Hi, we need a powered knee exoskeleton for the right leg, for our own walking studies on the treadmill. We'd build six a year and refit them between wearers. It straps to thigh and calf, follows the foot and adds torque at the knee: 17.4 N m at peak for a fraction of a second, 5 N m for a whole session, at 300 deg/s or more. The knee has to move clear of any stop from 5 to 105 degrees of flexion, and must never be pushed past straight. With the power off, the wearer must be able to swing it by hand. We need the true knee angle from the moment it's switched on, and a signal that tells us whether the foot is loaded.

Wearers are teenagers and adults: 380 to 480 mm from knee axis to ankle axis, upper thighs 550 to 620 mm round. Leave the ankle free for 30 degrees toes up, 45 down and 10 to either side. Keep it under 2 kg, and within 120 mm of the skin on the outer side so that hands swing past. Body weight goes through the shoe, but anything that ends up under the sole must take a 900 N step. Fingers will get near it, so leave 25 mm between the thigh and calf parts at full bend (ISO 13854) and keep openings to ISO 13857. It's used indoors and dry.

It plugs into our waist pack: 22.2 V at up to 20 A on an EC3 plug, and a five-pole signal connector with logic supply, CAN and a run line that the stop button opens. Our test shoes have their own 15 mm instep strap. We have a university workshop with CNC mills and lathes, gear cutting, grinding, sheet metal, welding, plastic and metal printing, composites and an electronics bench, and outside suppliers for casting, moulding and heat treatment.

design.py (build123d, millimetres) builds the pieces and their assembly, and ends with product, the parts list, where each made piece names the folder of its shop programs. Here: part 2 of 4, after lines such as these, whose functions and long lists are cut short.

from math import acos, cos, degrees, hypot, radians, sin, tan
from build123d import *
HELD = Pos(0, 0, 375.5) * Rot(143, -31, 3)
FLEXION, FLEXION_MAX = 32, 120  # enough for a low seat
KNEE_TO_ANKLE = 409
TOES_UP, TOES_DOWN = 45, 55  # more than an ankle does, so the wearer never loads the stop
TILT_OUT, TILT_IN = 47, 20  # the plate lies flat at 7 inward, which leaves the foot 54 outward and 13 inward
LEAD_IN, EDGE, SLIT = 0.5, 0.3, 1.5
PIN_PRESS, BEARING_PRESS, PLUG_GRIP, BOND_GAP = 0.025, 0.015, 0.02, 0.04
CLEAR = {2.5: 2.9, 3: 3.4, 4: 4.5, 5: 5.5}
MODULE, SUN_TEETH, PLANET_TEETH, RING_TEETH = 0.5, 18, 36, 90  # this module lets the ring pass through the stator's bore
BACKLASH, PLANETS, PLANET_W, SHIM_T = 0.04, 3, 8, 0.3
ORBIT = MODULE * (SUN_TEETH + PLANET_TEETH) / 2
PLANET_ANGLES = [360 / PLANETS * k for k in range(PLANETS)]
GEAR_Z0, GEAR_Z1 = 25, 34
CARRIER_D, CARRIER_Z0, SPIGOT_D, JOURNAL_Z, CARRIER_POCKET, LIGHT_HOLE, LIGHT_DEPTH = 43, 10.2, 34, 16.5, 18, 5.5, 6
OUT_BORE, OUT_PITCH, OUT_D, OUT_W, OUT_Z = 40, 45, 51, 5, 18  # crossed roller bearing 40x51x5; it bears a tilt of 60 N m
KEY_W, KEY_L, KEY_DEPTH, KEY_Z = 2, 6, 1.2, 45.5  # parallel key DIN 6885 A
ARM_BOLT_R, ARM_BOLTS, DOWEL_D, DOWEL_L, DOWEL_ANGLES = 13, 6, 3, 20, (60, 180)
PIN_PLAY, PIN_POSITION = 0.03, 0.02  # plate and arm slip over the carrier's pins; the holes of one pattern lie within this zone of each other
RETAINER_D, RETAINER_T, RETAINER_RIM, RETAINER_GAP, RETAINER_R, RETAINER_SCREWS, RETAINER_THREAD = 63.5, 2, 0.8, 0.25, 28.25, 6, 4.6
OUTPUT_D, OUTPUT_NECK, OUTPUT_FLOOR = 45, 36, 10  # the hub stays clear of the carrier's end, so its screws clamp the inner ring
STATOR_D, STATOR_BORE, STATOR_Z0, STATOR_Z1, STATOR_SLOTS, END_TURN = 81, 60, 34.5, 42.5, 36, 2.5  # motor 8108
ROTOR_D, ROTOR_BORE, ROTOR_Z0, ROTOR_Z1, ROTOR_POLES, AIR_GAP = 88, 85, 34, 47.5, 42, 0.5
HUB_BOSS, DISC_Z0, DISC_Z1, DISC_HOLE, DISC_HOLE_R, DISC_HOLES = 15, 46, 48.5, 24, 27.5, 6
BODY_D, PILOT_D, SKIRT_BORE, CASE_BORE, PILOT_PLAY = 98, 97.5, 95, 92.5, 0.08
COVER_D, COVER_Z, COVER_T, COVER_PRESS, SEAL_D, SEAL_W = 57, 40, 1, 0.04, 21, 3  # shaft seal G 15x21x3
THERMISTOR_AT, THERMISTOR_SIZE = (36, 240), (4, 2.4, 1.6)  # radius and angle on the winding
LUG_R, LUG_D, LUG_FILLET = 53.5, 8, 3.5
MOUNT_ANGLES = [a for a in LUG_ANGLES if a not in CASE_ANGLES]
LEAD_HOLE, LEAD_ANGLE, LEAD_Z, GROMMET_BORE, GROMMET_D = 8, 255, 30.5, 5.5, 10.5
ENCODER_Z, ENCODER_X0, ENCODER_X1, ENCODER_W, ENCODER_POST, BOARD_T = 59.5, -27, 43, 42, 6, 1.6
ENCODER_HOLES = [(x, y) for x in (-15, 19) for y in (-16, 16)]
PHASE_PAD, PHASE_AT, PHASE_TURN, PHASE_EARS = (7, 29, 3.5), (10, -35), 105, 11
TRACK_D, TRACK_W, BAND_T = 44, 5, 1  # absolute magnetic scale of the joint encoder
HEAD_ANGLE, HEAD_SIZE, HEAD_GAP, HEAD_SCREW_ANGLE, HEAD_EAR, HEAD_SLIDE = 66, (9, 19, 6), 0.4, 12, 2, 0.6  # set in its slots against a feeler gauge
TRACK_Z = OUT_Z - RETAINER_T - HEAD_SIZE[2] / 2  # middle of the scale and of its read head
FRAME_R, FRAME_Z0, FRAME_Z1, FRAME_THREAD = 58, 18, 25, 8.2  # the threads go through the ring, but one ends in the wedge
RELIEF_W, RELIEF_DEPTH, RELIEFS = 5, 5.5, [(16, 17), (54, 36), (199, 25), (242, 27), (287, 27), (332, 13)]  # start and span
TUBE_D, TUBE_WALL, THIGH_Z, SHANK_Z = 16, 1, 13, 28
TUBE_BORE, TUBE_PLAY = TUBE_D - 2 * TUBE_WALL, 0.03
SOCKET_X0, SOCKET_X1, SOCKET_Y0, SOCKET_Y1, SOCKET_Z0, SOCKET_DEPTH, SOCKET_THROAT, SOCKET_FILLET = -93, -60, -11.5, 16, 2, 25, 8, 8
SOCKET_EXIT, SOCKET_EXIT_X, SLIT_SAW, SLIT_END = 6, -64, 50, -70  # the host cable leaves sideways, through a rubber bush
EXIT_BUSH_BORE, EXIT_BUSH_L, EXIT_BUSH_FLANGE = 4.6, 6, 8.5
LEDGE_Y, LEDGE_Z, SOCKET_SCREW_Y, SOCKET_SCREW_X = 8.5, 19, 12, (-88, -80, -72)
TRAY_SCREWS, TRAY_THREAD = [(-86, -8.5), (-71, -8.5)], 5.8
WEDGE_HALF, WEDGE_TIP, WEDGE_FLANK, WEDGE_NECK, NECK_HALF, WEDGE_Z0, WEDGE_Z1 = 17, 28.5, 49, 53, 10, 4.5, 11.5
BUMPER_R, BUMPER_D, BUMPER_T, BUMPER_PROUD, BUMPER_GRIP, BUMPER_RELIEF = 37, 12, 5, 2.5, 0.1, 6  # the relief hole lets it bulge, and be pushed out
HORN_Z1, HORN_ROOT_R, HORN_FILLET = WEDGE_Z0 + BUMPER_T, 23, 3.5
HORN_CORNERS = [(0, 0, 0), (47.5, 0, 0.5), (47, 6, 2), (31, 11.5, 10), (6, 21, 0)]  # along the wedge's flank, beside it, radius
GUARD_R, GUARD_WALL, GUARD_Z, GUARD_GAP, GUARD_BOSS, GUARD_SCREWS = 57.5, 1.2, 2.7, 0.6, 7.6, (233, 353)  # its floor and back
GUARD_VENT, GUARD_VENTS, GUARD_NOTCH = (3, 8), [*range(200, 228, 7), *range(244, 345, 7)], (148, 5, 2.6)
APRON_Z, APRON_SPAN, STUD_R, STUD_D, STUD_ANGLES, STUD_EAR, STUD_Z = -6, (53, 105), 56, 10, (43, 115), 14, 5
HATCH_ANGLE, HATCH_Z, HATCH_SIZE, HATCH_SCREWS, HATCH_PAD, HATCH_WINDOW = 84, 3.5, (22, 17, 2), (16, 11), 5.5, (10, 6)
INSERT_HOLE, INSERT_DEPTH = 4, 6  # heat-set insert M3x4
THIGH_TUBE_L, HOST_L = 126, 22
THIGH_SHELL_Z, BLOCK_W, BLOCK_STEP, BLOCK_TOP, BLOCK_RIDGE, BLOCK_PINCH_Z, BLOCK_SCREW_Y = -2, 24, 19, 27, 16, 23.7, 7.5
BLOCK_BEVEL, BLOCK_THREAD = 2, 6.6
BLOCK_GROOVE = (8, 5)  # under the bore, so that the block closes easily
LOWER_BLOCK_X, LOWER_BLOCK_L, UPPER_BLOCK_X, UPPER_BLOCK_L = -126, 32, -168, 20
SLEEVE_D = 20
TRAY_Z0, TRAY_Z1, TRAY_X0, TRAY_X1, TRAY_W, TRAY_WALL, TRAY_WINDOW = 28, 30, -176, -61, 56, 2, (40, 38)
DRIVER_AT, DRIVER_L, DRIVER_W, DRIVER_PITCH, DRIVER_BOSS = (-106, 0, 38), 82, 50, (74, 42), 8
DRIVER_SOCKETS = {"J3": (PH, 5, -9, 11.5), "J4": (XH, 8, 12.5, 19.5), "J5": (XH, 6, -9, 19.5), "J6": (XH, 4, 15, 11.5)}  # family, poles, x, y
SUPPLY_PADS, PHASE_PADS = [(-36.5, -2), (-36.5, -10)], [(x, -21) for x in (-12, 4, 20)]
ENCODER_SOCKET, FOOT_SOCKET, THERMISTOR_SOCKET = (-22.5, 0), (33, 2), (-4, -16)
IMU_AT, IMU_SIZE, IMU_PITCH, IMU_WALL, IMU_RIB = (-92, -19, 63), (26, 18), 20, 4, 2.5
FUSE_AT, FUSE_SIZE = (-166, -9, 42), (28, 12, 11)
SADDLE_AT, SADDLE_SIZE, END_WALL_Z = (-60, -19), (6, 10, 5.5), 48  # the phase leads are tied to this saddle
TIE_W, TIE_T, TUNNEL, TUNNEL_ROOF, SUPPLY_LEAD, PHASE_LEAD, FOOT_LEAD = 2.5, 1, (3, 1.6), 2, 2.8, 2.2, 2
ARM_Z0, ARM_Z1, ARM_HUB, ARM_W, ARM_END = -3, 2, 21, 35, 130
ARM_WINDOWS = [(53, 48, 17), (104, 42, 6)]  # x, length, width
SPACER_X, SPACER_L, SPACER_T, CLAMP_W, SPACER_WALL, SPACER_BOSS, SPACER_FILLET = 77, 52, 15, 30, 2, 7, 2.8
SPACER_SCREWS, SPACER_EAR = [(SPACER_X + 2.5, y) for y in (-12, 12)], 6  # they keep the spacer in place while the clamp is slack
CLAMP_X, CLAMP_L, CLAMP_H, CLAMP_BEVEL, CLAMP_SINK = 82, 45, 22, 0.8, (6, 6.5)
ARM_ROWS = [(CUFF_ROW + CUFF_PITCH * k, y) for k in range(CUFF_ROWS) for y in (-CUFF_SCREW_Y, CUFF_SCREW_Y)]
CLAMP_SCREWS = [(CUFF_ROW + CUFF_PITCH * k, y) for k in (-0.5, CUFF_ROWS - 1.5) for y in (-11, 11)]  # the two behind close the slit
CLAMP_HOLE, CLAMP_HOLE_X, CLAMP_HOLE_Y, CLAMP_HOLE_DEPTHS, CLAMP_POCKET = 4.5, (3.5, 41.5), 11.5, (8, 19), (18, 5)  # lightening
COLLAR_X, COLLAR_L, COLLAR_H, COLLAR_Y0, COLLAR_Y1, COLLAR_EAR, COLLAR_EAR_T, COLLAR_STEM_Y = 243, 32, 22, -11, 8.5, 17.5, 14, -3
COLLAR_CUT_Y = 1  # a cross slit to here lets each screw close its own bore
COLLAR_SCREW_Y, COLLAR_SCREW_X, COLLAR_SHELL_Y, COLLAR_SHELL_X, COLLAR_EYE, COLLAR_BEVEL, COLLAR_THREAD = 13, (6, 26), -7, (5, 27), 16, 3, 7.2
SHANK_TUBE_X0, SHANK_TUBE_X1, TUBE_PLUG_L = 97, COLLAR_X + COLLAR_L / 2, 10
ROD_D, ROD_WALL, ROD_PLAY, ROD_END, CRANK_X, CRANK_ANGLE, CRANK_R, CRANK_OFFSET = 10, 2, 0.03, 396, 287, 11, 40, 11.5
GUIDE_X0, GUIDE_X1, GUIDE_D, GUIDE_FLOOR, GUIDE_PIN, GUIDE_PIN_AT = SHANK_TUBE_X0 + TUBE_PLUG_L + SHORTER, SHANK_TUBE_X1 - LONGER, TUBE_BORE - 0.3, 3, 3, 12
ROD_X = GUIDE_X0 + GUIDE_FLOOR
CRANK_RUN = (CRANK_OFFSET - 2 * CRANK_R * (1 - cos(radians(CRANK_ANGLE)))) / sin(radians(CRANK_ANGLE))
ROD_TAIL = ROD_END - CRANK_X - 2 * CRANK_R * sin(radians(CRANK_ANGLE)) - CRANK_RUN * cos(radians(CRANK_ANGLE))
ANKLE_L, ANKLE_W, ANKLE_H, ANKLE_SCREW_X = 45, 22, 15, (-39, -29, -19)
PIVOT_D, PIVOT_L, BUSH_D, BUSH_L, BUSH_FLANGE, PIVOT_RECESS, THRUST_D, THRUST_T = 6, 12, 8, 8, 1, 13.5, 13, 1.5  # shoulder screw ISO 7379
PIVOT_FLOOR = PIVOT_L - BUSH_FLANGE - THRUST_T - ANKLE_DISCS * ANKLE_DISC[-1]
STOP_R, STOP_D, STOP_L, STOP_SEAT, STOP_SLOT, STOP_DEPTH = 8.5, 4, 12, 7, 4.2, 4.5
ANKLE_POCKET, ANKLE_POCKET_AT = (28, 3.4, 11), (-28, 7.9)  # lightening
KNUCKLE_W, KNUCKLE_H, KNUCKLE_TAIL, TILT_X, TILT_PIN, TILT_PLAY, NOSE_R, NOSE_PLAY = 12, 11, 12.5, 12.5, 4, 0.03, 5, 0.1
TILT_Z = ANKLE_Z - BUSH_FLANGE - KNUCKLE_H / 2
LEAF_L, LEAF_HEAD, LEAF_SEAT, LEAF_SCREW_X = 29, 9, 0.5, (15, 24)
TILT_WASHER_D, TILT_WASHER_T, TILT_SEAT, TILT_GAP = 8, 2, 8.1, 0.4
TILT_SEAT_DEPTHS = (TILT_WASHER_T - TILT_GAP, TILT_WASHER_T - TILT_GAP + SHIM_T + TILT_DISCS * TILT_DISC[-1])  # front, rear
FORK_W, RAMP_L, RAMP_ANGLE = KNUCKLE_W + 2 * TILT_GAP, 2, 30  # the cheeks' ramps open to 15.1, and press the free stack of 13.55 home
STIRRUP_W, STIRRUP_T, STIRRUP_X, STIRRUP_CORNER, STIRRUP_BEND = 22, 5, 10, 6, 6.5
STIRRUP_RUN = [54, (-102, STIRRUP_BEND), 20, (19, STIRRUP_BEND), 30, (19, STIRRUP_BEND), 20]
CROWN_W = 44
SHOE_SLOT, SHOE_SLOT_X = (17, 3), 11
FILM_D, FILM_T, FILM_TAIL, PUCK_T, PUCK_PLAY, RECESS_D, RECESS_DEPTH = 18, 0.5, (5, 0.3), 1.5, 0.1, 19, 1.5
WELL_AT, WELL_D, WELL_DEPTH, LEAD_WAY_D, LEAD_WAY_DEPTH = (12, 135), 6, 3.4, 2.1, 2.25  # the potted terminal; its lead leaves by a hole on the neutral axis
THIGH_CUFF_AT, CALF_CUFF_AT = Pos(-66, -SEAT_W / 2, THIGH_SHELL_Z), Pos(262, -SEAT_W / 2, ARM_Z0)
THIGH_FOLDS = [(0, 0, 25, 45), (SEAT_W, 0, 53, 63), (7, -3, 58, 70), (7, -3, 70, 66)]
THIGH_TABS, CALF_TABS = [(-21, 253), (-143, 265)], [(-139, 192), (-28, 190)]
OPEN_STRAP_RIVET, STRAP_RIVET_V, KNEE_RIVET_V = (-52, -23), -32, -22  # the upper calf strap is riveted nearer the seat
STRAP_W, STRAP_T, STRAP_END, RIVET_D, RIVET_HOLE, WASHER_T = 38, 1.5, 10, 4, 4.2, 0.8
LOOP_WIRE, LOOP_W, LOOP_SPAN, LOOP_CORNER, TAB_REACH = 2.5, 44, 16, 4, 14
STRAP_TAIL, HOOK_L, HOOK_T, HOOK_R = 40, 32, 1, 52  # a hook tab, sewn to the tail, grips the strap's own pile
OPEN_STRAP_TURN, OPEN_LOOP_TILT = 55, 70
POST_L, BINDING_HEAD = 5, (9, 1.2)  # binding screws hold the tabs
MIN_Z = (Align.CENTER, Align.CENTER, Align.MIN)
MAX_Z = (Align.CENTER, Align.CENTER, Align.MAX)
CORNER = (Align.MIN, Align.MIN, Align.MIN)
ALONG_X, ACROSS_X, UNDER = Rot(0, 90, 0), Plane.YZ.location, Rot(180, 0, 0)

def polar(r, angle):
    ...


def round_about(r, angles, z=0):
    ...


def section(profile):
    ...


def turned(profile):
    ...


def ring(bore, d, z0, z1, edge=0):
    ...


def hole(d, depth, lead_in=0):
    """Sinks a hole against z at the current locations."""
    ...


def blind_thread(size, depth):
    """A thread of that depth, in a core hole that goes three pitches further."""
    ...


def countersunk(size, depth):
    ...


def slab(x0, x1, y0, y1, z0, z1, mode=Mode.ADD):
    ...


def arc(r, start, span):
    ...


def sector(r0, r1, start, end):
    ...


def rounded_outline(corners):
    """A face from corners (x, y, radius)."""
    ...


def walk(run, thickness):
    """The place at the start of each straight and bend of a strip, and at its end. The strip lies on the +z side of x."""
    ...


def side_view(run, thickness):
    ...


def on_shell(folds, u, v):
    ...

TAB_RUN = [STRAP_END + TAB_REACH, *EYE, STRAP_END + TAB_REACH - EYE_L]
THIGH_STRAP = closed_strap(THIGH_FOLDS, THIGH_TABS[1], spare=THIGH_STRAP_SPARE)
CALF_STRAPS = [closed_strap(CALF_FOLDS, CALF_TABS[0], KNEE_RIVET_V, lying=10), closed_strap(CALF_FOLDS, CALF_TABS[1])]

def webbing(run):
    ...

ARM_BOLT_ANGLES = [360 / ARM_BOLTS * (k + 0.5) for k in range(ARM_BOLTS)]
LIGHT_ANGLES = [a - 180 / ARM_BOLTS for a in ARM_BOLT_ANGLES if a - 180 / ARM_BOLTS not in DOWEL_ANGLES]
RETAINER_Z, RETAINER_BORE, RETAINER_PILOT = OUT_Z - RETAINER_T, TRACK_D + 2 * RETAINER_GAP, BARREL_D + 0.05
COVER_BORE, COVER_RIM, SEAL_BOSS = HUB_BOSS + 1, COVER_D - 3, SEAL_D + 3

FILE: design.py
def beside_wedge(side, along, beside=0):
    """A point beside the wedge's front (-1) or rear (1) flank."""
    return Rot(0, 0, 180 + side * WEDGE_HALF) * Pos(along, side * beside)


def horn_outline():
    """The straight knee's horn lies on the front flank, and the bent knee's on the rear one."""
    with BuildSketch() as sketch:
        Circle(HORN_ROOT_R)
        for side, flexion in ((-1, 0), (1, FLEXION_MAX)):
            add(rounded_outline([(*tuple((Rot(0, 0, flexion) * beside_wedge(side, along, beside)).position)[:2], radius) for along, beside, radius in HORN_CORNERS[::side]]))
        fillet([v for v in sketch.vertices() if abs(hypot(v.X, v.Y) - HORN_ROOT_R) < 0.01 and abs(v.Y) > 0.01], HORN_FILLET)
    return sketch.sketch


TRACK_SEAT, TRACK_Z0, OUTPUT_PILOT = TRACK_D - BOND_GAP, TRACK_Z - TRACK_W / 2, OUT_BORE + 0.02


def make_output_hub():
    with BuildPart() as part:
        revolve(section([(0, ARM_Z1), (OUTPUT_NECK, ARM_Z1), (OUTPUT_NECK, HORN_Z1), (OUTPUT_D, HORN_Z1), (OUTPUT_D, TRACK_Z0), (TRACK_SEAT, TRACK_Z0), (TRACK_SEAT, OUT_Z, EDGE), (0, OUT_Z)]), Axis.Z)
        extrude(Pos(0, 0, WEDGE_Z0) * horn_outline(), HORN_Z1 - WEDGE_Z0, dir=(0, 0, 1))
        with Locations((0, 0, OUT_Z)):
            hole(OUTPUT_PILOT, OUT_Z - OUTPUT_FLOOR, EDGE)
            hole(CARRIER_POCKET, OUT_Z - ARM_Z1)
        for angles, d in ((ARM_BOLT_ANGLES, CLEAR[4]), (DOWEL_ANGLES, DOWEL_D + 0.02), (LIGHT_ANGLES, LIGHT_HOLE)):
            with Locations(round_about(ARM_BOLT_R, angles, OUTPUT_FLOOR)):
                hole(d, OUTPUT_FLOOR - ARM_Z1)
    return part.part


# ================================================================ knee frame
EXIT_PLACE = Pos(SOCKET_EXIT_X, SOCKET_Y0, THIGH_Z) * Rot(90, 0, 0)
BUMPER_PLACES = [beside_wedge(side, BUMPER_R, BUMPER_PROUD - BUMPER_D / 2) * Pos(0, 0, WEDGE_Z0) for side in (-1, 1)]
GUARD_SPOTS = round_about(STUD_R, STUD_ANGLES, GUARD_Z) + round_about(LUG_R, GUARD_SCREWS, GUARD_Z)


def ledge():
    """Room for the heads of the screws that close the tube socket."""
    x0, x1, y1 = SOCKET_X0 - 8, SOCKET_X1 - 4, SOCKET_Y1 + 6
    return rounded_outline([(x, y, 3.5) for x, y in ((x0, LEDGE_Y), (x1, LEDGE_Y), (x1, y1), (x0, y1))])


def frame_outline():
    with BuildSketch() as sketch:
        Circle(FRAME_R)
        with Locations([polar(STUD_R, a) for a in STUD_ANGLES]):
            Circle(STUD_EAR / 2)
        with Locations((SOCKET_X0, SOCKET_Y0)):
            Rectangle(-SOCKET_X0, SOCKET_Y1 - SOCKET_Y0, align=CORNER[:2])
        fillet([v for v in sketch.vertices() if abs(hypot(v.X, v.Y) - FRAME_R) < 0.01], SOCKET_FILLET)
    return sketch.sketch


def reliefs():
    return [arc(LUG_R, start, span) for start, span in RELIEFS]


def socket_outline():
    """The tube socket, which runs on inward as the wedge."""
    neck = tan(radians(NECK_HALF))
    wedge = [(-WEDGE_NECK, WEDGE_NECK * neck, 3), (*polar(WEDGE_FLANK, 180 - WEDGE_HALF), 1), (-WEDGE_TIP, WEDGE_TIP * tan(radians(WEDGE_HALF)), 1)]
    return rounded_outline([(SOCKET_X0, SOCKET_Y0, 0), (SOCKET_Y0 / neck, SOCKET_Y0, 0), *[(x, -y, radius) for x, y, radius in wedge], *wedge[::-1],
                            (SOCKET_X1, -SOCKET_X1 * neck, 6), (SOCKET_X1 - 6, SOCKET_Y1, 3), (SOCKET_X0, SOCKET_Y1, 0)])


def make_knee_frame():
    with BuildPart() as part:
        extrude(Pos(0, 0, FRAME_Z0) * frame_outline(), FRAME_Z1 - FRAME_Z0, dir=(0, 0, 1))
        extrude(Pos(0, 0, SOCKET_Z0) * socket_outline(), FRAME_Z0 - SOCKET_Z0, dir=(0, 0, 1))
        slab(SOCKET_X1, 0, -SOCKET_Y1, SOCKET_Y1, SOCKET_Z0, WEDGE_Z0, Mode.SUBTRACT)
        extrude(Pos(0, 0, LEDGE_Z) * ledge(), FRAME_Z1 - LEDGE_Z, dir=(0, 0, 1), mode=Mode.SUBTRACT)
        with BuildSketch(Plane.XY.offset(THIGH_Z)):
            SlotCenterPoint((SOCKET_X0, SLIT_SAW / 2), (SLIT_END, SLIT_SAW / 2), SLIT_SAW)
        extrude(amount=SLIT / 2, both=True, mode=Mode.SUBTRACT)
        with BuildSketch(Plane.XY.offset(FRAME_Z0)):
            for line in reliefs():
                SlotArc(line, RELIEF_W)
        extrude(amount=RELIEF_DEPTH, mode=Mode.SUBTRACT)
        with Locations((0, 0, FRAME_Z1)):
            hole(PILOT_D, FRAME_Z1 - WEDGE_Z1, LEAD_IN)
        with Locations([place * UNDER for place in BUMPER_PLACES]):
            hole(BUMPER_D, BUMPER_T, EDGE)
            hole(BUMPER_RELIEF, WEDGE_Z1 - WEDGE_Z0)
        with Locations(Pos(SOCKET_X0, 0, THIGH_Z) * Rot(0, -90, 0)):
            hole(TUBE_D + TUBE_PLAY, SOCKET_DEPTH, LEAD_IN)
            hole(SOCKET_THROAT, SOCKET_EXIT_X + SOCKET_EXIT / 2 - SOCKET_X0)
        with Locations(EXIT_PLACE):
            hole(SOCKET_EXIT, -SOCKET_Y0)
        with Locations([(x, y, FRAME_Z1) for x, y, _ in round_about(LUG_R, MOUNT_ANGLES) + GUARD_SPOTS]):
            blind_thread(3, FRAME_THREAD)
        with Locations([(x, SOCKET_SCREW_Y, LEDGE_Z) for x in SOCKET_SCREW_X]):
            hole(CLEAR[3], LEDGE_Z - THIGH_Z)
            hole(3, LEDGE_Z - SOCKET_Z0)
        with Locations([(x, y, FRAME_Z1) for x, y in TRAY_SCREWS]):
            blind_thread(3, TRAY_THREAD)
    return part.part


STUD_PROFILE = ring(CLEAR[3], STUD_D, STUD_Z, FRAME_Z0, EDGE)


def make_guard_post():
    return turned(STUD_PROFILE)


HATCH_PLACE = Rot(0, 0, HATCH_ANGLE) * Pos(GUARD_R + 0.5, 0, HATCH_Z) * Rot(90, 90, 0)  # on the guard's pad: x along the rim, y along the axis
HATCH_HOLES = [(x * HATCH_SCREWS[0] / 2, y * HATCH_SCREWS[1] / 2) for x in (-1, 1) for y in (-1, 1)]


def make_knee_guard():
    """A closed drum round the horns and bumpers. The arm runs outside, under its smooth floor."""
    inside, posts = GUARD_R - GUARD_WALL, [polar(STUD_R, a) for a in STUD_ANGLES]
    with BuildPart() as part:
        with BuildSketch(Plane.XY.offset(GUARD_Z)):
            Circle(GUARD_R)
            Circle(OUTPUT_NECK / 2 + GUARD_GAP, mode=Mode.SUBTRACT)
        extrude(amount=GUARD_WALL)
        with BuildSketch(Plane.XY.offset(GUARD_Z)):
            add(sector(inside, GUARD_R, NECK_HALF + 1 - 180, 180 - NECK_HALF - 1))
            with Locations(posts):
                Circle(STUD_EAR / 2)
            with Locations([polar(LUG_R, a) for a in GUARD_SCREWS]):
                Circle(GUARD_BOSS / 2)
            Circle(GUARD_R, mode=Mode.INTERSECT)
        extrude(amount=FRAME_Z0 - GUARD_Z)
        with Locations([(*p, GUARD_Z) for p in posts]):
            Cylinder(STUD_EAR / 2, STUD_Z - GUARD_Z, align=MIN_Z)
        with Locations([(*p, FRAME_Z0) for p in posts]):
            hole(STUD_D + 1, FRAME_Z0 - STUD_Z)
        extrude(Pos(0, 0, APRON_Z) * sector(inside, GUARD_R, *APRON_SPAN), GUARD_Z - APRON_Z, dir=(0, 0, 1))
        with Locations(HATCH_PLACE):
            Box(*HATCH_SIZE[:2], HATCH_PAD, align=MAX_Z)
            with Locations((0, 4)):
                Box(*HATCH_WINDOW, HATCH_PAD, align=MAX_Z, mode=Mode.SUBTRACT)
            with Locations(HATCH_HOLES):
                hole(1.7, HATCH_PAD)
        with Locations([Rot(0, 0, a) * Pos(GUARD_R, 0, (STUD_Z + FRAME_Z0) / 2) for a in GUARD_VENTS]):
            Box(4 * GUARD_WALL, *GUARD_VENT, mode=Mode.SUBTRACT)
        with Locations(Rot(0, 0, GUARD_NOTCH[0]) * Pos(GUARD_R, 0, FRAME_Z0)):
            Box(4 * GUARD_WALL, *GUARD_NOTCH[1:], align=MAX_Z, mode=Mode.SUBTRACT)
        with Locations([Pos(p) * UNDER for p in GUARD_SPOTS]):
            countersunk(3, FRAME_Z0 - GUARD_Z)
    return part.part


def make_guard_cover():
    with BuildPart() as part:
        with BuildSketch():
            RectangleRounded(*HATCH_SIZE[:2], 3)
            with Locations(HATCH_HOLES):
                Circle(1.25, mode=Mode.SUBTRACT)
        extrude(amount=HATCH_SIZE[2])
    return part.part


# ================================================================ thigh
def make_tube(length):
    return turned(ring(TUBE_BORE, TUBE_D, 0, length))


def make_thigh_tube():
    return make_tube(THIGH_TUBE_L)


def make_shank_tube():
    return make_tube(SHANK_TUBE_X1 - SHANK_TUBE_X0)


def pinch_places(length):
    return (5, length - 5)


def cuff_block(length):
    with BuildPart() as part:
        slab(0, length, -BLOCK_W / 2, BLOCK_W / 2, THIGH_SHELL_Z, BLOCK_STEP)
        chamfer(part.edges().filter_by(Axis.X).group_by(Axis.Z)[-1], BLOCK_BEVEL)
        slab(0, length, -BLOCK_RIDGE / 2, BLOCK_RIDGE / 2, BLOCK_STEP, BLOCK_TOP)
        slab(0, length, -SLIT / 2, SLIT / 2, THIGH_Z, BLOCK_TOP, Mode.SUBTRACT)
        slab(0, length, -BLOCK_GROOVE[0] / 2, BLOCK_GROOVE[0] / 2, THIGH_SHELL_Z, THIGH_SHELL_Z + BLOCK_GROOVE[1], Mode.SUBTRACT)
        with Locations(Pos(length, 0, THIGH_Z) * ALONG_X):
            hole(TUBE_D + TUBE_PLAY, length, LEAD_IN)
        with Locations([Pos(x, -BLOCK_RIDGE / 2, BLOCK_PINCH_Z) * Rot(90, 0, 0) for x in pinch_places(length)]):
            hole(CLEAR[3], BLOCK_RIDGE / 2)
            hole(3, BLOCK_RIDGE)
        with Locations([Pos(length / 2, y, THIGH_SHELL_Z) * UNDER for y in (-BLOCK_SCREW_Y, BLOCK_SCREW_Y)]):
            blind_thread(4, BLOCK_THREAD)
    return part.part


def make_lower_cuff_block():
    return cuff_block(LOWER_BLOCK_L)


def make_upper_cuff_block():
    return cuff_block(UPPER_BLOCK_L)


SLEEVE_PROFILE = ring(TUBE_D + 0.2, SLEEVE_D, 0, LOWER_BLOCK_X - UPPER_BLOCK_X - UPPER_BLOCK_L, EDGE)


def make_block_sleeve():
    return turned(SLEEVE_PROFILE)


DRIVER_HOLES = [(x * DRIVER_PITCH[0] / 2, y * DRIVER_PITCH[1] / 2) for x in (-1, 1) for y in (-1, 1)]
DRIVER_SCREWS = [(DRIVER_AT[0] + x, DRIVER_AT[1] + y) for x, y in DRIVER_HOLES]
IMU_SCREWS = [(IMU_AT[0] + x * IMU_PITCH / 2, IMU_AT[1]) for x in (-1, 1)]


def make_board_tray():
    half, start = TRAY_W / 2, DRIVER_AT[0] - DRIVER_L / 2 - 2
    with BuildPart() as part:
        plan = rounded_outline([(TRAY_X1, half, 0), (start, half, 10), (TRAY_X0, 4, 5), (TRAY_X0, -18, 5), (start, -half, 10), (TRAY_X1, -half, 4)])
        extrude(Pos(0, 0, TRAY_Z0) * plan, TRAY_Z1 - TRAY_Z0, dir=(0, 0, 1))
        slab(SOCKET_X0 + 1, TRAY_X1, SOCKET_Y0, LEDGE_Y, FRAME_Z1, TRAY_Z0)
        with BuildSketch(Plane.XZ.offset(-half)):  # front wall, rising toward the knee
            Polygon((start + 6, TRAY_Z1), (TRAY_X1, TRAY_Z1), (TRAY_X1, END_WALL_Z), (TRAY_X1 - 18, END_WALL_Z), (TRAY_X1 - 34, 35), (start + 6, 35), align=None)
        extrude(amount=TRAY_WALL)
        slab(start + 6, TRAY_X1 - 4, -half, TRAY_WALL - half, TRAY_Z1, 35)
        slab(TRAY_X1 - TRAY_WALL, TRAY_X1, 4 - half, half, TRAY_Z1, END_WALL_Z)
        with Locations((*SADDLE_AT, END_WALL_Z)):
            Box(*SADDLE_SIZE, align=MAX_Z)
        x0, x1 = IMU_AT[0] - IMU_SIZE[0] / 2, IMU_AT[0] + IMU_SIZE[0] / 2
        slab(x0, x1, TRAY_WALL - half - IMU_WALL, TRAY_WALL - half, TRAY_Z0, IMU_AT[2])
        slab(SOCKET_X0 + 1, x1, TRAY_WALL - half - IMU_WALL, SOCKET_Y0, TRAY_Z0 - IMU_RIB, TRAY_Z0)
        slab(x0, x1, -half, IMU_AT[1] + 4, IMU_AT[2] - 5, IMU_AT[2])
        with Locations((*FUSE_AT[:2], TRAY_Z1)):
            Box(16, FUSE_SIZE[1], FUSE_AT[2] - TRAY_Z1, align=MIN_Z)
        for (x, y, z), width in ((FUSE_AT, FUSE_SIZE[1]), ((*SADDLE_AT, END_WALL_Z), SADDLE_SIZE[1])):
            with Locations((x, y, z - TUNNEL_ROOF)):
                Box(TUNNEL[0], width + 2 * TUNNEL[1], TUNNEL[1], align=MAX_Z, mode=Mode.SUBTRACT)
        with BuildSketch(Plane.XY.offset(TRAY_Z0)):
            with Locations((DRIVER_AT[0] - 12, 0)):
                RectangleRounded(*TRAY_WINDOW, 6)
        extrude(amount=TRAY_Z1 - TRAY_Z0, mode=Mode.SUBTRACT)
        with Locations([(x, y, DRIVER_AT[2]) for x, y in DRIVER_SCREWS]):
            Cylinder(DRIVER_BOSS / 2, DRIVER_AT[2] - TRAY_Z1, align=MAX_Z)
            hole(INSERT_HOLE, INSERT_DEPTH)
        with Locations([(x, y, TRAY_Z1) for x, y in TRAY_SCREWS]):
            hole(CLEAR[3], TRAY_Z1 - FRAME_Z1)
        with Locations([(x, y, IMU_AT[2]) for x, y in IMU_SCREWS]):
            hole(1.7, 5)
    return part.part


def make_driver_board():
    with BuildPart() as part:
        with BuildSketch():
            RectangleRounded(DRIVER_L, DRIVER_W, 3)
            with Locations(DRIVER_HOLES):
                Circle(1.6, mode=Mode.SUBTRACT)
            with Locations(SUPPLY_PADS + PHASE_PADS):
                Circle(1.2, mode=Mode.SUBTRACT)
        extrude(amount=BOARD_T)
    return part.part


def make_encoder_board():
    with BuildPart() as part:
        with BuildSketch():
            with Locations(((ENCODER_X0 + ENCODER_X1) / 2, 0)):
                RectangleRounded(ENCODER_X1 - ENCODER_X0, ENCODER_W, 8)
            with Locations(ENCODER_HOLES):
                Circle(1.35, mode=Mode.SUBTRACT)
        extrude(amount=BOARD_T)
    return part.part


# ================================================================ shank
def arm_outline():
    with BuildSketch() as sketch:
        add(rounded_outline([(ARM_END, -ARM_W / 2, 4), (ARM_END, ARM_W / 2, 4), (0, ARM_W / 2, 0), (0, -ARM_W / 2, 0)]))
        Circle(ARM_HUB)
        fillet([v for v in sketch.vertices() if abs(hypot(v.X, v.Y) - ARM_HUB) < 0.01 and v.Y], ARM_HUB)
        for x, *size in ARM_WINDOWS:
            with Locations((x, 0)):
                SlotOverall(*size, mode=Mode.SUBTRACT)
    return sketch.sketch


def make_output_arm():
    thick = ARM_Z1 - ARM_Z0
    with BuildPart() as part:
        extrude(arm_outline(), thick, dir=(0, 0, 1))
        for spots, d in ((round_about(ARM_BOLT_R, DOWEL_ANGLES), DOWEL_D + PIN_PLAY), (ARM_ROWS, 4), (CLAMP_SCREWS, 3), (SPACER_SCREWS, 2.5)):
            with Locations([(*p[:2], thick) for p in spots]):
                hole(d, thick)
        with Locations([Pos(p) * UNDER for p in round_about(ARM_BOLT_R, ARM_BOLT_ANGLES)]):
            countersunk(4, thick)
    return part.part


def make_arm_spacer():
    screws, ears = ([(x - SPACER_X, y) for x, y in spots] for spots in (CLAMP_SCREWS, SPACER_SCREWS))
    with BuildPart() as part:
        with BuildSketch(mode=Mode.PRIVATE) as window:
            with Locations((SPACER_L / 2, 0)):
                Rectangle(SPACER_L - 2 * SPACER_WALL, CLAMP_W - 2 * SPACER_WALL)
            with Locations(screws):
                Circle(SPACER_BOSS / 2, mode=Mode.SUBTRACT)
            with Locations(ears):
                Circle(SPACER_EAR / 2, mode=Mode.SUBTRACT)
            fillet([v for v in window.vertices() if abs(v.Y) > CLAMP_W / 2 - SPACER_WALL - 0.01 or v.X < SPACER_WALL + 0.01], SPACER_FILLET)
        with BuildSketch():
            with Locations((SPACER_L / 2, 0)):
                RectangleRounded(SPACER_L, CLAMP_W, 2)
            add(window.sketch, mode=Mode.SUBTRACT)
            with Locations(screws):
                Circle(CLEAR[3] / 2, mode=Mode.SUBTRACT)
            with Locations(ears):
                Circle(CLEAR[2.5] / 2, mode=Mode.SUBTRACT)
        extrude(amount=SPACER_T)
    return part.part


def make_shank_clamp():
    with BuildPart() as part:
        slab(0, CLAMP_L, -CLAMP_W / 2, CLAMP_W / 2, -CLAMP_H / 2, CLAMP_H / 2)
        chamfer(part.edges().filter_by(Axis.X).group_by(Axis.Z)[-1], CLAMP_BEVEL)
        slab(0, CLAMP_L, -CLAMP_W / 2, 0, -SLIT / 2, SLIT / 2, Mode.SUBTRACT)
        with Locations(Pos(CLAMP_L, 0, 0) * ALONG_X):
            hole(TUBE_D + TUBE_PLAY, CLAMP_L, LEAD_IN)
        with Locations([(x - CLAMP_X, y, CLAMP_H / 2) for x, y in CLAMP_SCREWS]):
            hole(*CLAMP_SINK)
            hole(CLEAR[3], CLAMP_H)
        for side, depth in zip((-1, 1), CLAMP_HOLE_DEPTHS):
            with Locations([Pos(x, side * CLAMP_HOLE_Y, -CLAMP_H / 2) * UNDER for x in CLAMP_HOLE_X]):
                hole(CLAMP_HOLE, depth)
            with BuildSketch(Plane.XY.offset(-CLAMP_H / 2)):
                with Locations((CLAMP_L / 2, side * CLAMP_HOLE_Y)):
                    SlotOverall(*CLAMP_POCKET)
            extrude(amount=depth, mode=Mode.SUBTRACT)
    return part.part


COLLAR_FOOT = ARM_Z0 - SHANK_Z
COLLAR_EYE_Z = (COLLAR_FOOT - COLLAR_H / 2) / 2

def make_rod_collar():
    with BuildPart() as part:
        slab(0, COLLAR_L, COLLAR_Y0, COLLAR_Y1, -COLLAR_H / 2, COLLAR_H / 2)
        chamfer(part.edges().filter_by(Axis.X).group_by(Axis.Z)[-1], COLLAR_BEVEL)
        slab(0, COLLAR_L, 0, COLLAR_EAR, -COLLAR_EAR_T / 2, COLLAR_EAR_T / 2)
        slab(0, COLLAR_L, COLLAR_Y0, COLLAR_STEM_Y, COLLAR_FOOT, 0)
        slab(0, COLLAR_L, 0, COLLAR_EAR, -SLIT / 2, SLIT / 2, Mode.SUBTRACT)
        slab(COLLAR_L / 2, COLLAR_L / 2 + SLIT, COLLAR_CUT_Y, COLLAR_EAR, -COLLAR_H / 2, COLLAR_H / 2, Mode.SUBTRACT)
        with Locations(Rot(0, -90, 0)):
            hole(TUBE_D + TUBE_PLAY, COLLAR_L / 2, LEAD_IN)
            hole(ROD_D + ROD_PLAY, COLLAR_L)
        with Locations([(x, COLLAR_SCREW_Y, COLLAR_EAR_T / 2) for x in COLLAR_SCREW_X]):
            hole(CLEAR[4], COLLAR_EAR_T / 2)
            hole(4, COLLAR_EAR_T)
        with Locations([Pos(x, COLLAR_SHELL_Y, COLLAR_FOOT) * UNDER for x in COLLAR_SHELL_X]):
            blind_thread(4, COLLAR_THREAD)
        with Locations(Pos(COLLAR_L / 2, COLLAR_Y0, COLLAR_EYE_Z) * Rot(90, 0, 0)):
            hole(COLLAR_EYE, COLLAR_STEM_Y - COLLAR_Y0)
    return part.part


def make_lower_rod():
    with BuildPart() as part:
        with BuildLine(Plane.XZ) as path:
            shaft = Line((0, 0), (CRANK_X - ROD_X, 0))
            out = JernArc(shaft @ 1, shaft % 1, CRANK_R, CRANK_ANGLE)
            slope = PolarLine(out @ 1, CRANK_RUN, CRANK_ANGLE)
            back = JernArc(slope @ 1, slope % 1, CRANK_R, -CRANK_ANGLE)
            PolarLine(back @ 1, ROD_TAIL, 0)
        with BuildSketch(Plane.YZ):
            Circle(ROD_D / 2)
            Circle(ROD_D / 2 - ROD_WALL, mode=Mode.SUBTRACT)
        sweep(path=path.line)
        with Locations((GUIDE_PIN_AT, 0, ROD_D / 2)):
            hole(GUIDE_PIN, ROD_D)
        with Locations([(KNEE_TO_ANKLE + x - ROD_X, 0, CRANK_OFFSET + ROD_D / 2) for x in ANKLE_SCREW_X]):
            hole(3.2, ROD_D)
    return part.part


GUIDE_PROFILE = [(ROD_D - 2 * ROD_WALL, 0), (GUIDE_D, 0, LEAD_IN), (GUIDE_D, GUIDE_X1 - GUIDE_X0), (ROD_D + 0.1, GUIDE_X1 - GUIDE_X0, 0.2), (ROD_D + 0.1, GUIDE_FLOOR), (ROD_D - 2 * ROD_WALL, GUIDE_FLOOR)]


def make_rod_guide():
    with BuildPart() as part:
        revolve(section(GUIDE_PROFILE), Axis.Z)
        with Locations(Pos(GUIDE_D / 2, 0, GUIDE_FLOOR + GUIDE_PIN_AT) * ALONG_X):
            hole(GUIDE_PIN, GUIDE_D)
    return part.part


# ================================================================ ankle and foot
ROD_SEAT = ANKLE_L - KNEE_TO_ANKLE + ROD_END + 0.5
STOP_ARC = (180 - TOES_DOWN, TOES_DOWN + TOES_UP)


def stop_slot():
    with BuildSketch() as sketch:
        SlotArc(arc(STOP_R, *STOP_ARC), STOP_SLOT)
    return sketch.sketch


def ankle_pockets():
    with BuildSketch() as sketch:
        with Locations([(ANKLE_POCKET_AT[0], side * ANKLE_POCKET_AT[1]) for side in (-1, 1)]):
            SlotOverall(*ANKLE_POCKET[:2])
    return sketch.sketch


def make_ankle_block():
    with BuildPart() as part:
        extrude(rounded_outline([(-ANKLE_L, -ANKLE_W / 2, 1), (0, -ANKLE_W / 2, 0), (0, ANKLE_W / 2, 0), (-ANKLE_L, ANKLE_W / 2, 1)]), ANKLE_H, dir=(0, 0, 1))
        Cylinder(ANKLE_W / 2, ANKLE_H, align=MIN_Z)
        with Locations((0, 0, ANKLE_H)):
            hole(PIVOT_RECESS, ANKLE_H - PIVOT_FLOOR)
        with Locations(UNDER):
            hole(BUSH_D, ANKLE_H, EDGE)
        with Locations(Pos(-ANKLE_L, 0, ANKLE_H / 2) * Rot(0, -90, 0)):
            hole(ROD_D + 0.1, ROD_SEAT, LEAD_IN)
        with Locations([(x, 0, ANKLE_H) for x in ANKLE_SCREW_X]):
            hole(3.2, ANKLE_H)
        extrude(stop_slot(), STOP_DEPTH, dir=(0, 0, 1), mode=Mode.SUBTRACT)
        extrude(ankle_pockets(), ANKLE_POCKET[2], dir=(0, 0, 1), mode=Mode.SUBTRACT)
    return part.part


def nose_corners():
    """The knuckle's nose, on whose two flats the leaf lands."""
    half = KNUCKLE_H / 2
    (x0, z0), (x1, z1) = polar(NOSE_R, -TILT_IN), polar(NOSE_R, TILT_OUT)
    return [(x0 - (half + z0) * tan(radians(TILT_IN)), -half), (x0, z0), (x1, z1), (x1 - (half - z1) * tan(radians(TILT_OUT)), half)]


def knuckle_outline():
    tail, (low, first, last, high) = -TILT_X - KNUCKLE_TAIL, nose_corners()
    with BuildSketch(Plane.XZ) as sketch:
        with BuildLine():
            Polyline(last, high, (tail, KNUCKLE_H / 2), (tail, -KNUCKLE_H / 2), low, first)
            ThreePointArc(first, polar(NOSE_R - NOSE_PLAY, (TILT_OUT - TILT_IN) / 2), last)
        make_face()
        Circle((TILT_PIN + TILT_PLAY) / 2, mode=Mode.SUBTRACT)
    return sketch.sketch


KNUCKLE_FLANKS = [Rot(turn, 0, 0) * Pos(0, 0, KNUCKLE_W / 2) for turn in (-90, 90)]  # front, rear


def make_knuckle():
    with BuildPart() as part:
        extrude(knuckle_outline(), KNUCKLE_W / 2, both=True)
        for flank, depth in zip(KNUCKLE_FLANKS, TILT_SEAT_DEPTHS):
            with Locations(flank):
                hole(TILT_SEAT, depth, EDGE)
        with Locations(KNUCKLE_FLANKS[0] * Pos(0, 0, -TILT_SEAT_DEPTHS[0])):
            hole(TILT_PIN + TILT_PLAY, KNUCKLE_W, EDGE)
        with Locations((-TILT_X, 0, KNUCKLE_H / 2)):
            hole(5, KNUCKLE_H)
        with Locations((-TILT_X - STOP_R, 0, KNUCKLE_H / 2)):
            hole(STOP_D - PIN_PRESS, STOP_SEAT, EDGE)
    return part.part


def leaf_outline(corner=0):
    half = KNUCKLE_H / 2
    with BuildSketch(Plane.XZ) as sketch:
        add(rounded_outline([(0, -half, 0), (LEAF_HEAD, -half, 0.5), (LEAF_HEAD, LEAF_SEAT, corner), (LEAF_L, LEAF_SEAT, 0), (LEAF_L, half, 2), (0, half, 0)]))
        Circle(half)
        Circle((TILT_PIN - PIN_PRESS) / 2, mode=Mode.SUBTRACT)
    return sketch.sketch


def make_stirrup_leaf():
    half = KNUCKLE_H / 2
    with BuildPart() as part:
        extrude(leaf_outline(), STIRRUP_W / 2, both=True)
        slab(-half, NOSE_R, -FORK_W / 2, FORK_W / 2, -half, half, Mode.SUBTRACT)
        with BuildSketch():
            mouth = FORK_W / 2 + RAMP_L * tan(radians(RAMP_ANGLE))
            Polygon((-half, -mouth), (RAMP_L - half, -FORK_W / 2), (RAMP_L - half, FORK_W / 2), (-half, mouth), align=None)
        extrude(amount=half, both=True, mode=Mode.SUBTRACT)
        with Locations(Rot(-90, 0, 0) * Pos(0, 0, STIRRUP_W / 2)):
            hole(TILT_PIN - PIN_PRESS, STIRRUP_W, EDGE)
        with Locations([(x, 0, half) for x in LEAF_SCREW_X]):
            hole(3, half)
    return part.part


def plate_side(start, length, widths, corner=0):
    """A straight of the foot plate, seen from above, that widens or narrows."""
    return rounded_outline([(start, -widths[0] / 2, 0), (start + length, -widths[1] / 2, corner), (start + length, widths[1] / 2, corner), (start, widths[0] / 2, 0)])


CROWN = walk(STIRRUP_RUN, STIRRUP_T)[4] * Pos(STIRRUP_RUN[4] / 2, 0, 0) * UNDER  # on the face that the shoe meets
TIP = walk(STIRRUP_RUN, STIRRUP_T)[6] * Pos(SHOE_SLOT_X, 0, 0) * UNDER
WELL = polar(*WELL_AT)
LEAD_WAY = Pos(WELL[0], CROWN_W / 2, -LEAD_WAY_DEPTH) * Rot(-90, 0, 0)


def recess_outline(play=0):
    """Round the film, with a tongue over its tail and terminal."""
    with BuildSketch() as sketch:
        Circle(RECESS_D / 2 - play)
        with Locations(polar(WELL_AT[0] / 2, WELL_AT[1])):
            SlotCenterToCenter(WELL_AT[0], WELL_D - 2 * play, rotation=WELL_AT[1])
    return sketch.sketch


def make_foot_puck():
    with BuildPart() as part:
        extrude(recess_outline(PUCK_PLAY), PUCK_T, dir=(0, 0, 1))
    return part.part


def make_stirrup():
    places = walk(STIRRUP_RUN, STIRRUP_T)
    with BuildPart() as part:
        extrude(side_view(STIRRUP_RUN[:2], STIRRUP_T), STIRRUP_W / 2, both=True)
        extrude(places[2] * plate_side(0, STIRRUP_RUN[2], (STIRRUP_W, CROWN_W)), STIRRUP_T, dir=places[2].z_axis.direction)
        extrude(places[3] * side_view(STIRRUP_RUN[3:6], STIRRUP_T), CROWN_W / 2, both=True)
        extrude(places[6] * plate_side(0, STIRRUP_RUN[6], (CROWN_W, STIRRUP_W), STIRRUP_CORNER), STIRRUP_T, dir=places[6].z_axis.direction)
        with Locations([Pos(x - STIRRUP_X, 0, 0) * UNDER for x in LEAF_SCREW_X]):
            countersunk(3, STIRRUP_T)
        extrude(CROWN * recess_outline(), RECESS_DEPTH, dir=-CROWN.z_axis.direction, mode=Mode.SUBTRACT)
        with Locations(CROWN * Pos(WELL)):
            hole(WELL_D, WELL_DEPTH)
        with Locations(CROWN * LEAD_WAY):
            hole(LEAD_WAY_D, CROWN_W / 2 - WELL[1], LEAD_IN)
        with BuildSketch(TIP):
            SlotOverall(*SHOE_SLOT, rotation=90)
        extrude(amount=-STIRRUP_T, mode=Mode.SUBTRACT)
    return part.part


# ================================================================ bought parts
def hexagon(across_flats, z):
    with BuildSketch(Plane.XY.offset(z)) as sketch:
        RegularPolygon(across_flats / 2, 6, major_radius=False)
    return sketch.sketch


def screw(d, length, head, key, depth):
    top = head[-1][1]
    with BuildPart() as part:
        revolve(section([(0, -length), (d, -length, 0.12 * d), *head, (0, top)]), Axis.Z)
        extrude(hexagon(key, top), -depth, mode=Mode.SUBTRACT)
    return part.part


def make_cap_screw(d, length):  # ISO 4762
    across, key = {2.5: (4.5, 2), 3: (5.5, 2.5), 4: (7, 3)}[d]
    return screw(d, length, [(d, 0), (across, 0), (across, 0.9 * d), (0.9 * across, d)], key, 0.55 * d)


def make_button_screw(d, length):  # ISO 7380
    across, high, key = 1.9 * d, 0.55 * d, 2
    return screw(d, length, [(d, 0), (across, 0), (across, 0.15 * high), (0.91 * across, 0.4 * high), (0.7 * across, 0.8 * high), (0.42 * across, high)], key, 0.6 * high)


def make_low_head_screw():
    return screw(4, 10, [(4, 0), (8, 0), (8, 1.2), (7.4, 1.5)], 2, 1.4)


def binding_head(shank):
    across, high = BINDING_HEAD
    return [(shank, 0), (across, 0), (across, high / 3), (0.6 * across, high)]


def make_binding_screw():
    return screw(3, POST_L, binding_head(3), 2, 1)


def make_binding_post():
    return turned([(0, -0.3), (3, -0.3), (3, -POST_L), (RIVET_D, -POST_L), *binding_head(RIVET_D), (0, BINDING_HEAD[1])])


def make_countersunk_screw(d, length):  # ISO 10642
    return screw(d, length, [(d, -0.62 * d), (2.24 * d, 0)], {3: 2, 4: 2.5}[d], 0.45 * d)


def make_shoulder_screw():  # ISO 7379
    return screw(5, PIVOT_L + 9.5, [(5, -PIVOT_L), (PIVOT_D - 0.03, -PIVOT_L), (PIVOT_D - 0.03, 0), (10, 0), (10, 4.1), (9.2, 4.5)], 3, 2.4)


def make_tapping_screw(length):
    with BuildPart() as part:
        revolve(section([(0, -length), (0.4, -length), (2.2, 1.8 - length), (2.2, 0), (4.2, 0), (4.2, 1), (2.8, 1.8), (0, 1.8)]), Axis.Z)
        with Locations(Pos(0, 0, 1.8), Pos(0, 0, 1.8) * Rot(0, 0, 90)):
            Box(2.2, 0.5, 0.9, align=MAX_Z, mode=Mode.SUBTRACT)
    return part.part


def make_lock_nut():  # ISO 10511 M3
    d, across, hexagon_h = 3, 5.5, 2.4
    with BuildPart() as part:
        extrude(hexagon(across, 0), hexagon_h)
        revolve(section([(0, hexagon_h), (0.94 * across, hexagon_h), (0.8 * across, d + 1), (0, d + 1)]), Axis.Z)
        with Locations((0, 0, d + 1)):
            hole(d, d + 1)
    return part.part


def make_dowel(d, length):
    return turned([(0, 0), (d, 0, 0.1 * d), (d, length, 0.1 * d), (0, length)])


def make_rivet(grip):
    return turned([(0, -grip - 2.4), (3.5, -grip - 2), (6, -grip - 1), (7, -grip), (RIVET_D, -grip), (RIVET_D, 0), (7, 0), (6, 1), (3.5, 2), (0, 2.4)])


def make_inner_ring(bore, d, width):
    return turned([(bore, 0, EDGE), (bore + 0.32 * (d - bore), 0), (bore + 0.32 * (d - bore), width), (bore, width, EDGE)])


def make_outer_ring(bore, d, width):
    shield, rim = bore + 0.32 * (d - bore) + 0.1, d - 0.3 * (d - bore)
    return turned([(shield, EDGE), (rim, EDGE), (rim, 0), (d, 0, EDGE), (d, width, EDGE), (rim, width), (rim, width - EDGE), (shield, width - EDGE)])


def make_stator():
    with BuildPart() as part:
        revolve(section([(STATOR_BORE, STATOR_Z0, 0.2), (STATOR_BORE + 6, STATOR_Z0), (STATOR_BORE + 6, STATOR_Z1), (STATOR_BORE, STATOR_Z1)]), Axis.Z)
        with Locations((0, 0, (STATOR_Z0 + STATOR_Z1) / 2)):
            with PolarLocations(STATOR_D / 2 - 4.6, STATOR_SLOTS):
                Box(6.4, 5, STATOR_Z1 - STATOR_Z0 + 2 * END_TURN)
            with PolarLocations(STATOR_D / 2 - 0.8, STATOR_SLOTS):
                Box(1.4, 5.4, STATOR_Z1 - STATOR_Z0)
    return part.part


def make_magnet_ring():
    with BuildPart() as part:
        revolve(section([(ROTOR_BORE, ROTOR_Z0), (ROTOR_D, ROTOR_Z0), (ROTOR_D, ROTOR_Z1), (ROTOR_BORE, ROTOR_Z1, 0.2)]), Axis.Z)
        with Locations((0, 0, ROTOR_Z0)), PolarLocations(STATOR_D / 2 + AIR_GAP, ROTOR_POLES):
            Box(1.7, 5, STATOR_Z1 - STATOR_Z0 + 1, align=(Align.MIN, Align.CENTER, Align.MIN))
    return part.part


def make_key():
    with BuildPart() as part:
        with BuildSketch(Plane.YZ):
            SlotOverall(KEY_L, KEY_W, rotation=90)
        extrude(amount=KEY_W)
    return part.part


def make_block(length, width, height, corner=0.8):
    with BuildPart() as part:
        with BuildSketch():
            RectangleRounded(length, width, corner)
        extrude(amount=height)
    return part.part


def make_socket(family, poles):  # JST, upright
    pitch, ends, width, height = family
    length = pitch * poles + ends
    with BuildPart() as part:
        Box(length, width, height, align=MIN_Z)
        with Locations((0, 0, height)):
            Box(length - 1.6, width - 1.6, height - 2, align=MAX_Z, mode=Mode.SUBTRACT)
        with Locations([(x * pitch * (poles - 1) / 2, 0.4 - width / 2, height) for x in (-1, 1)]):
            Box(1.2, 1, height - 3, align=MAX_Z, mode=Mode.SUBTRACT)
    return part.part


def plug_top(family):
    return family[3] + 2.8


def make_plug(family, poles):
    pitch, ends, width, _ = family
    length, half, top = pitch * poles + ends, width / 2 - 0.8, plug_top(family) - 0.8
    with BuildPart() as part:
        slab(0.8 - length / 2, length / 2 - 0.8, -half - PLUG_GRIP, half + PLUG_GRIP, 2, top)
        slab(-length / 2, length / 2, -half, half + 0.7, top, top + 0.8)
        with Locations([(x * pitch * (poles - 1) / 2, -half - 0.3, top) for x in (-1, 1)]):
            Box(1, 0.8, top - 3.5, align=MAX_Z)
    return part.part


HEAD_X = TRACK_D / 2 + BAND_T + HEAD_GAP


def make_read_head():
    with BuildPart() as part:
        slab(HEAD_X, HEAD_X + HEAD_SIZE[0], -HEAD_SIZE[1] / 2, HEAD_SIZE[1] / 2, -HEAD_SIZE[2], 0)
        for d, z in ((CLEAR[2.5], 0), (5, -HEAD_EAR)):
            with BuildSketch(Plane.XY.offset(z)):
                with Locations([polar(RETAINER_R, side * HEAD_SCREW_ANGLE) for side in (-1, 1)]):
                    SlotOverall(d + HEAD_SLIDE, d)
            extrude(amount=-HEAD_SIZE[2], mode=Mode.SUBTRACT)
    return part.part


def make_shaft_seal():
    lip = HUB_BOSS + 0.02  # the lip as it lies on the hub
    return turned([(COVER_BORE + 1, 0), (SEAL_D + 0.1, 0, 0.2), (SEAL_D + 0.1, SEAL_W), (COVER_BORE + 1, SEAL_W), (lip, 1.4), (lip, 1), (COVER_BORE + 1, 1.6)])


def make_tube_plug():
    return turned([(0, -1.5), (TUBE_D - 0.4, -1.5, LEAD_IN), (TUBE_D - 0.4, 0), (TUBE_BORE + 0.1, 0), (TUBE_BORE + 0.1, TUBE_PLUG_L, LEAD_IN), (10, TUBE_PLUG_L), (10, 0), (0, 0)])


def make_foot_sensor():
    """The film's short tail ends in a potted terminal, where the lead begins."""
    with BuildPart() as part:
        Cylinder(FILM_D / 2, FILM_T, align=MIN_Z)
        with Locations(Rot(0, 0, WELL_AT[1])):
            Box(WELL_AT[0], *FILM_TAIL, align=(Align.MIN, Align.CENTER, Align.MIN))
        with Locations((*WELL, FILM_TAIL[1])):
            Cylinder(WELL_D / 2 - 0.2, WELL_DEPTH - RECESS_DEPTH, align=MAX_Z)
    return part.part


def make_disc_spring(bore, d, thickness, _, fitted):
    """As fitted: a flat cone that stands on its outer edge."""
    edge = 0.3
    return turned([(d - edge, 0), (d, 0), (d, thickness), (bore + edge, fitted), (bore, fitted), (bore, fitted - thickness)])


def in_series(disc, count):
    """The places of disc springs in a stack, every other one upside down."""
    return [Pos(0, 0, (k + k % 2) * disc[-1]) * Rot(180 * (k % 2), 0, 0) for k in range(count)]


def make_hook_tab():
    half = degrees(HOOK_L / 2 / HOOK_R)
    with BuildPart() as part:
        extrude(Plane.XZ * Pos(0, HOOK_R) * sector(HOOK_R - HOOK_T, HOOK_R, -90 - half, -90 + half), STRAP_W / 2, both=True)
    return part.part


def make_foot_socket():
    with BuildPart() as part:
        Box(14, 12, 6, align=MIN_Z)
        slab(-2, 7, -5, 5, 1, 5, Mode.SUBTRACT)
    return part.part


def make_foot_plug():
    with BuildPart() as part:
        slab(-2, 7, -5 - PLUG_GRIP, 5 + PLUG_GRIP, 1, 5)
        slab(7, 12, -6, 6, 0.5, 6)
    return part.part


def make_phase_socket():
    with BuildPart() as part:
        with BuildSketch():
            SlotOverall(PHASE_PAD[1], 7)
            with GridLocations(2 * PHASE_EARS, 0, 2, 1):
                Circle(CLEAR[2.5] / 2, mode=Mode.SUBTRACT)
        extrude(amount=2)
        slab(-8, 8, -10, 7, 0, 8)
        chamfer(part.edges().filter_by(Axis.Y).group_by(Axis.Z)[-1], 1)
        slab(-6.8, 6.8, -10, -2, 1.2, 6.4, Mode.SUBTRACT)
    return part.part


def make_phase_plug():
    with BuildPart() as part:
        slab(-8, 8, -21, -10, 0, 8)
        chamfer(part.edges().filter_by(Axis.Y).group_by(Axis.Z)[-1], 1)
        slab(-6.8 - PLUG_GRIP, 6.8 + PLUG_GRIP, -10, -2, 1.2, 6.4)
    return part.part


def make_supply_plug():  # EC3
    with BuildPart() as part:
        with BuildSketch(Plane.YZ):
            SlotOverall(17, 8.5)
        extrude(amount=-21)
        with Locations([Pos(-21, y, 0) * Rot(0, -90, 0) for y in (-4.2, 4.2)]):
            hole(6, 9)
    return part.part


def make_host_socket():
    return turned([(0, -12), (TUBE_BORE - 0.1, -12, LEAD_IN), (TUBE_BORE - 0.1, 0), (TUBE_D + 1, 0), (TUBE_D + 1, HOST_L - 6, LEAD_IN), (14, HOST_L - 6), (14, HOST_L, LEAD_IN), (10, HOST_L), (10, HOST_L - 8), (0, HOST_L - 8)])


def make_imu():
    with BuildPart() as part:
        Box(*IMU_SIZE, BOARD_T, align=MIN_Z)
        with Locations((0, 0, BOARD_T)):
            Box(4, 4, 1, align=MIN_Z)
            with Locations((0, 6)):
                Box(10, 5, 5, align=MIN_Z)
            with GridLocations(IMU_PITCH, 0, 2, 1):
                hole(2.5, BOARD_T)
    return part.part


def make_loop_tab():
    return webbing(TAB_RUN)


LOOP_JOINT = 0.6  # the wire's ends butt inside the tab


def make_strap_loop():
    with BuildPart() as part:
        with BuildLine() as path:
            w = LOOP_W / 2 + 1
            FilletPolyline((0, LOOP_JOINT / 2), (0, w), (LOOP_SPAN, w), (LOOP_SPAN, -w), (0, -w), (0, -LOOP_JOINT / 2), radius=LOOP_CORNER)
        with BuildSketch(Plane(path.line @ 0, z_dir=path.line % 0)):
            Circle(LOOP_WIRE / 2)
        sweep()
    return part.part


def make_grommet():
    wall = (BODY_D - SKIRT_BORE) / 2
    return turned([(GROMMET_BORE, -1.2), (GROMMET_D, -1.2, EDGE), (GROMMET_D, -0.2), (LEAD_HOLE, -0.2), (LEAD_HOLE, wall), (GROMMET_D, wall), (GROMMET_D, wall + 1, EDGE), (GROMMET_BORE, wall + 1)])


def make_cable_bush():
    d = SOCKET_EXIT + 0.1
    return turned([(EXIT_BUSH_BORE, -EXIT_BUSH_L), (d, -EXIT_BUSH_L, EDGE), (d, 0), (EXIT_BUSH_FLANGE, 0), (EXIT_BUSH_FLANGE, 1, EDGE), (EXIT_BUSH_BORE, 1, EDGE)])


def cable_tie(bundle, width, head_at):
    """A tie drawn tight round that outline."""
    with BuildPart() as part:
        with BuildSketch():
            add(bundle)
            offset(amount=TIE_T)
            with Locations(head_at):
                Rectangle(width + 1, 3.5, align=(Align.CENTER, Align.MIN))
            add(bundle, mode=Mode.SUBTRACT)
        extrude(amount=width / 2, both=True)
    return part.part


def make_tube_tie():
    """Round the shank tube and the foot sensor's lead on its +x side."""
    slope = degrees(acos((TUBE_D - FOOT_LEAD) / (TUBE_D + FOOT_LEAD)))
    (x, y), apex = polar(TUBE_D / 2, slope), TUBE_D / 2 / cos(radians(slope))
    with BuildSketch() as bundle:
        Circle(TUBE_D / 2)
        add(rounded_outline([(x, -y, 0), (apex, 0, FOOT_LEAD / 2), (x, y, 0)]))
    return cable_tie(bundle.sketch, 4.8, Rot(0, 0, 30) * Pos(0, TUBE_D / 2 + TIE_T / 2))


def make_ankle_tie():
    """Round the ankle block and the foot sensor's lead behind it."""
    half, high = ANKLE_W / 2, ANKLE_H / 2
    corners = [(-half, -high), (half, -high), (half, high), (-half, high), (-half - FOOT_LEAD, FOOT_LEAD / 2), (-half - FOOT_LEAD, -FOOT_LEAD / 2)]
    return cable_tie(rounded_outline([(*c, 0) for c in corners]), TIE_W, Pos(2 - half, -high - TIE_T / 2) * Rot(0, 0, 180))


def make_fuse_tie():
    """Round the holder and the black supply lead beside it."""
    half, high = FUSE_SIZE[1] / 2, FUSE_SIZE[2]
    corners = [(-half, -TUNNEL_ROOF), (half, -TUNNEL_ROOF), (half + SUPPLY_LEAD, high / 2), (half + SUPPLY_LEAD, high - SUPPLY_LEAD), (half, high), (-half, high)]
    return cable_tie(rounded_outline([(*c, 0) for c in corners]), TIE_W, Pos(0, high + TIE_T / 2))


def make_phase_tie():
    half, bundle = SADDLE_SIZE[1] / 2, 1.5 * PHASE_LEAD
    corners = [(-half, -TUNNEL_ROOF), (half, -TUNNEL_ROOF), (half, 0), (bundle, PHASE_LEAD), (-bundle, PHASE_LEAD), (-half, 0)]
    return cable_tie(rounded_outline([(*c, 0) for c in corners]), TIE_W, Pos(0, PHASE_LEAD + TIE_T / 2))


# ================================================================ assembly
THIGH = HELD
SHANK = THIGH * Rot(0, 0, -FLEXION)
ANKLE = SHANK * Pos(KNEE_TO_ANKLE, 0, 0)
KNUCKLE = ANKLE * Pos(TILT_X, 0, TILT_Z)
FOOT = KNUCKLE * Rot(0, -TILT_OUT, 0)
STIRRUP = FOOT * Pos(STIRRUP_X, 0, LEAF_SEAT - STIRRUP_T)
SOLE = STIRRUP * CROWN
TILT_STACK = KNUCKLE * KNUCKLE_FLANKS[1] * Pos(0, 0, -TILT_SEAT_DEPTHS[1])
THIGH_CUFF, CALF_CUFF = THIGH * THIGH_CUFF_AT, SHANK * CALF_CUFF_AT
DRIVER, ENCODER = THIGH * Pos(DRIVER_AT), THIGH * Pos(0, 0, ENCODER_Z)
SOCKETS = {name: DRIVER * Pos(x, y, BOARD_T) for name, (*_, x, y) in DRIVER_SOCKETS.items()}
ENCODER_JACK, FOOT_JACK = ENCODER * Pos(*ENCODER_SOCKET, BOARD_T) * Rot(0, 0, -90), ENCODER * Pos(*FOOT_SOCKET, BOARD_T)
THERMISTOR_JACK = ENCODER * Pos(*THERMISTOR_SOCKET, BOARD_T)
THERMISTOR = THIGH * Rot(0, 0, THERMISTOR_AT[1]) * Pos(THERMISTOR_AT[0], 0, STATOR_Z0 - END_TURN - THERMISTOR_SIZE[2])
HEAD = THIGH * Rot(0, 0, HEAD_ANGLE) * Pos(0, 0, RETAINER_Z)
PLANET_PLACES = [SHANK * Rot(0, 0, a) * Pos(ORBIT, 0, (GEAR_Z0 + GEAR_Z1 - PLANET_W) / 2) * Rot(0, 0, 180 / PLANET_TEETH) for a in PLANET_ANGLES]
STRAP_PLACES = [THIGH_CUFF * on_shell(THIGH_FOLDS, *OPEN_STRAP_RIVET) * Rot(0, 0, OPEN_STRAP_TURN - 90), THIGH_CUFF * THIGH_STRAP[0]] + [CALF_CUFF * s[0] for s in CALF_STRAPS]
TAB_PLACES = [THIGH_CUFF * on_shell(THIGH_FOLDS, *THIGH_TABS[0]) * Rot(0, 0, 90), THIGH_CUFF * THIGH_STRAP[2]] + [CALF_CUFF * s[2] for s in CALF_STRAPS]
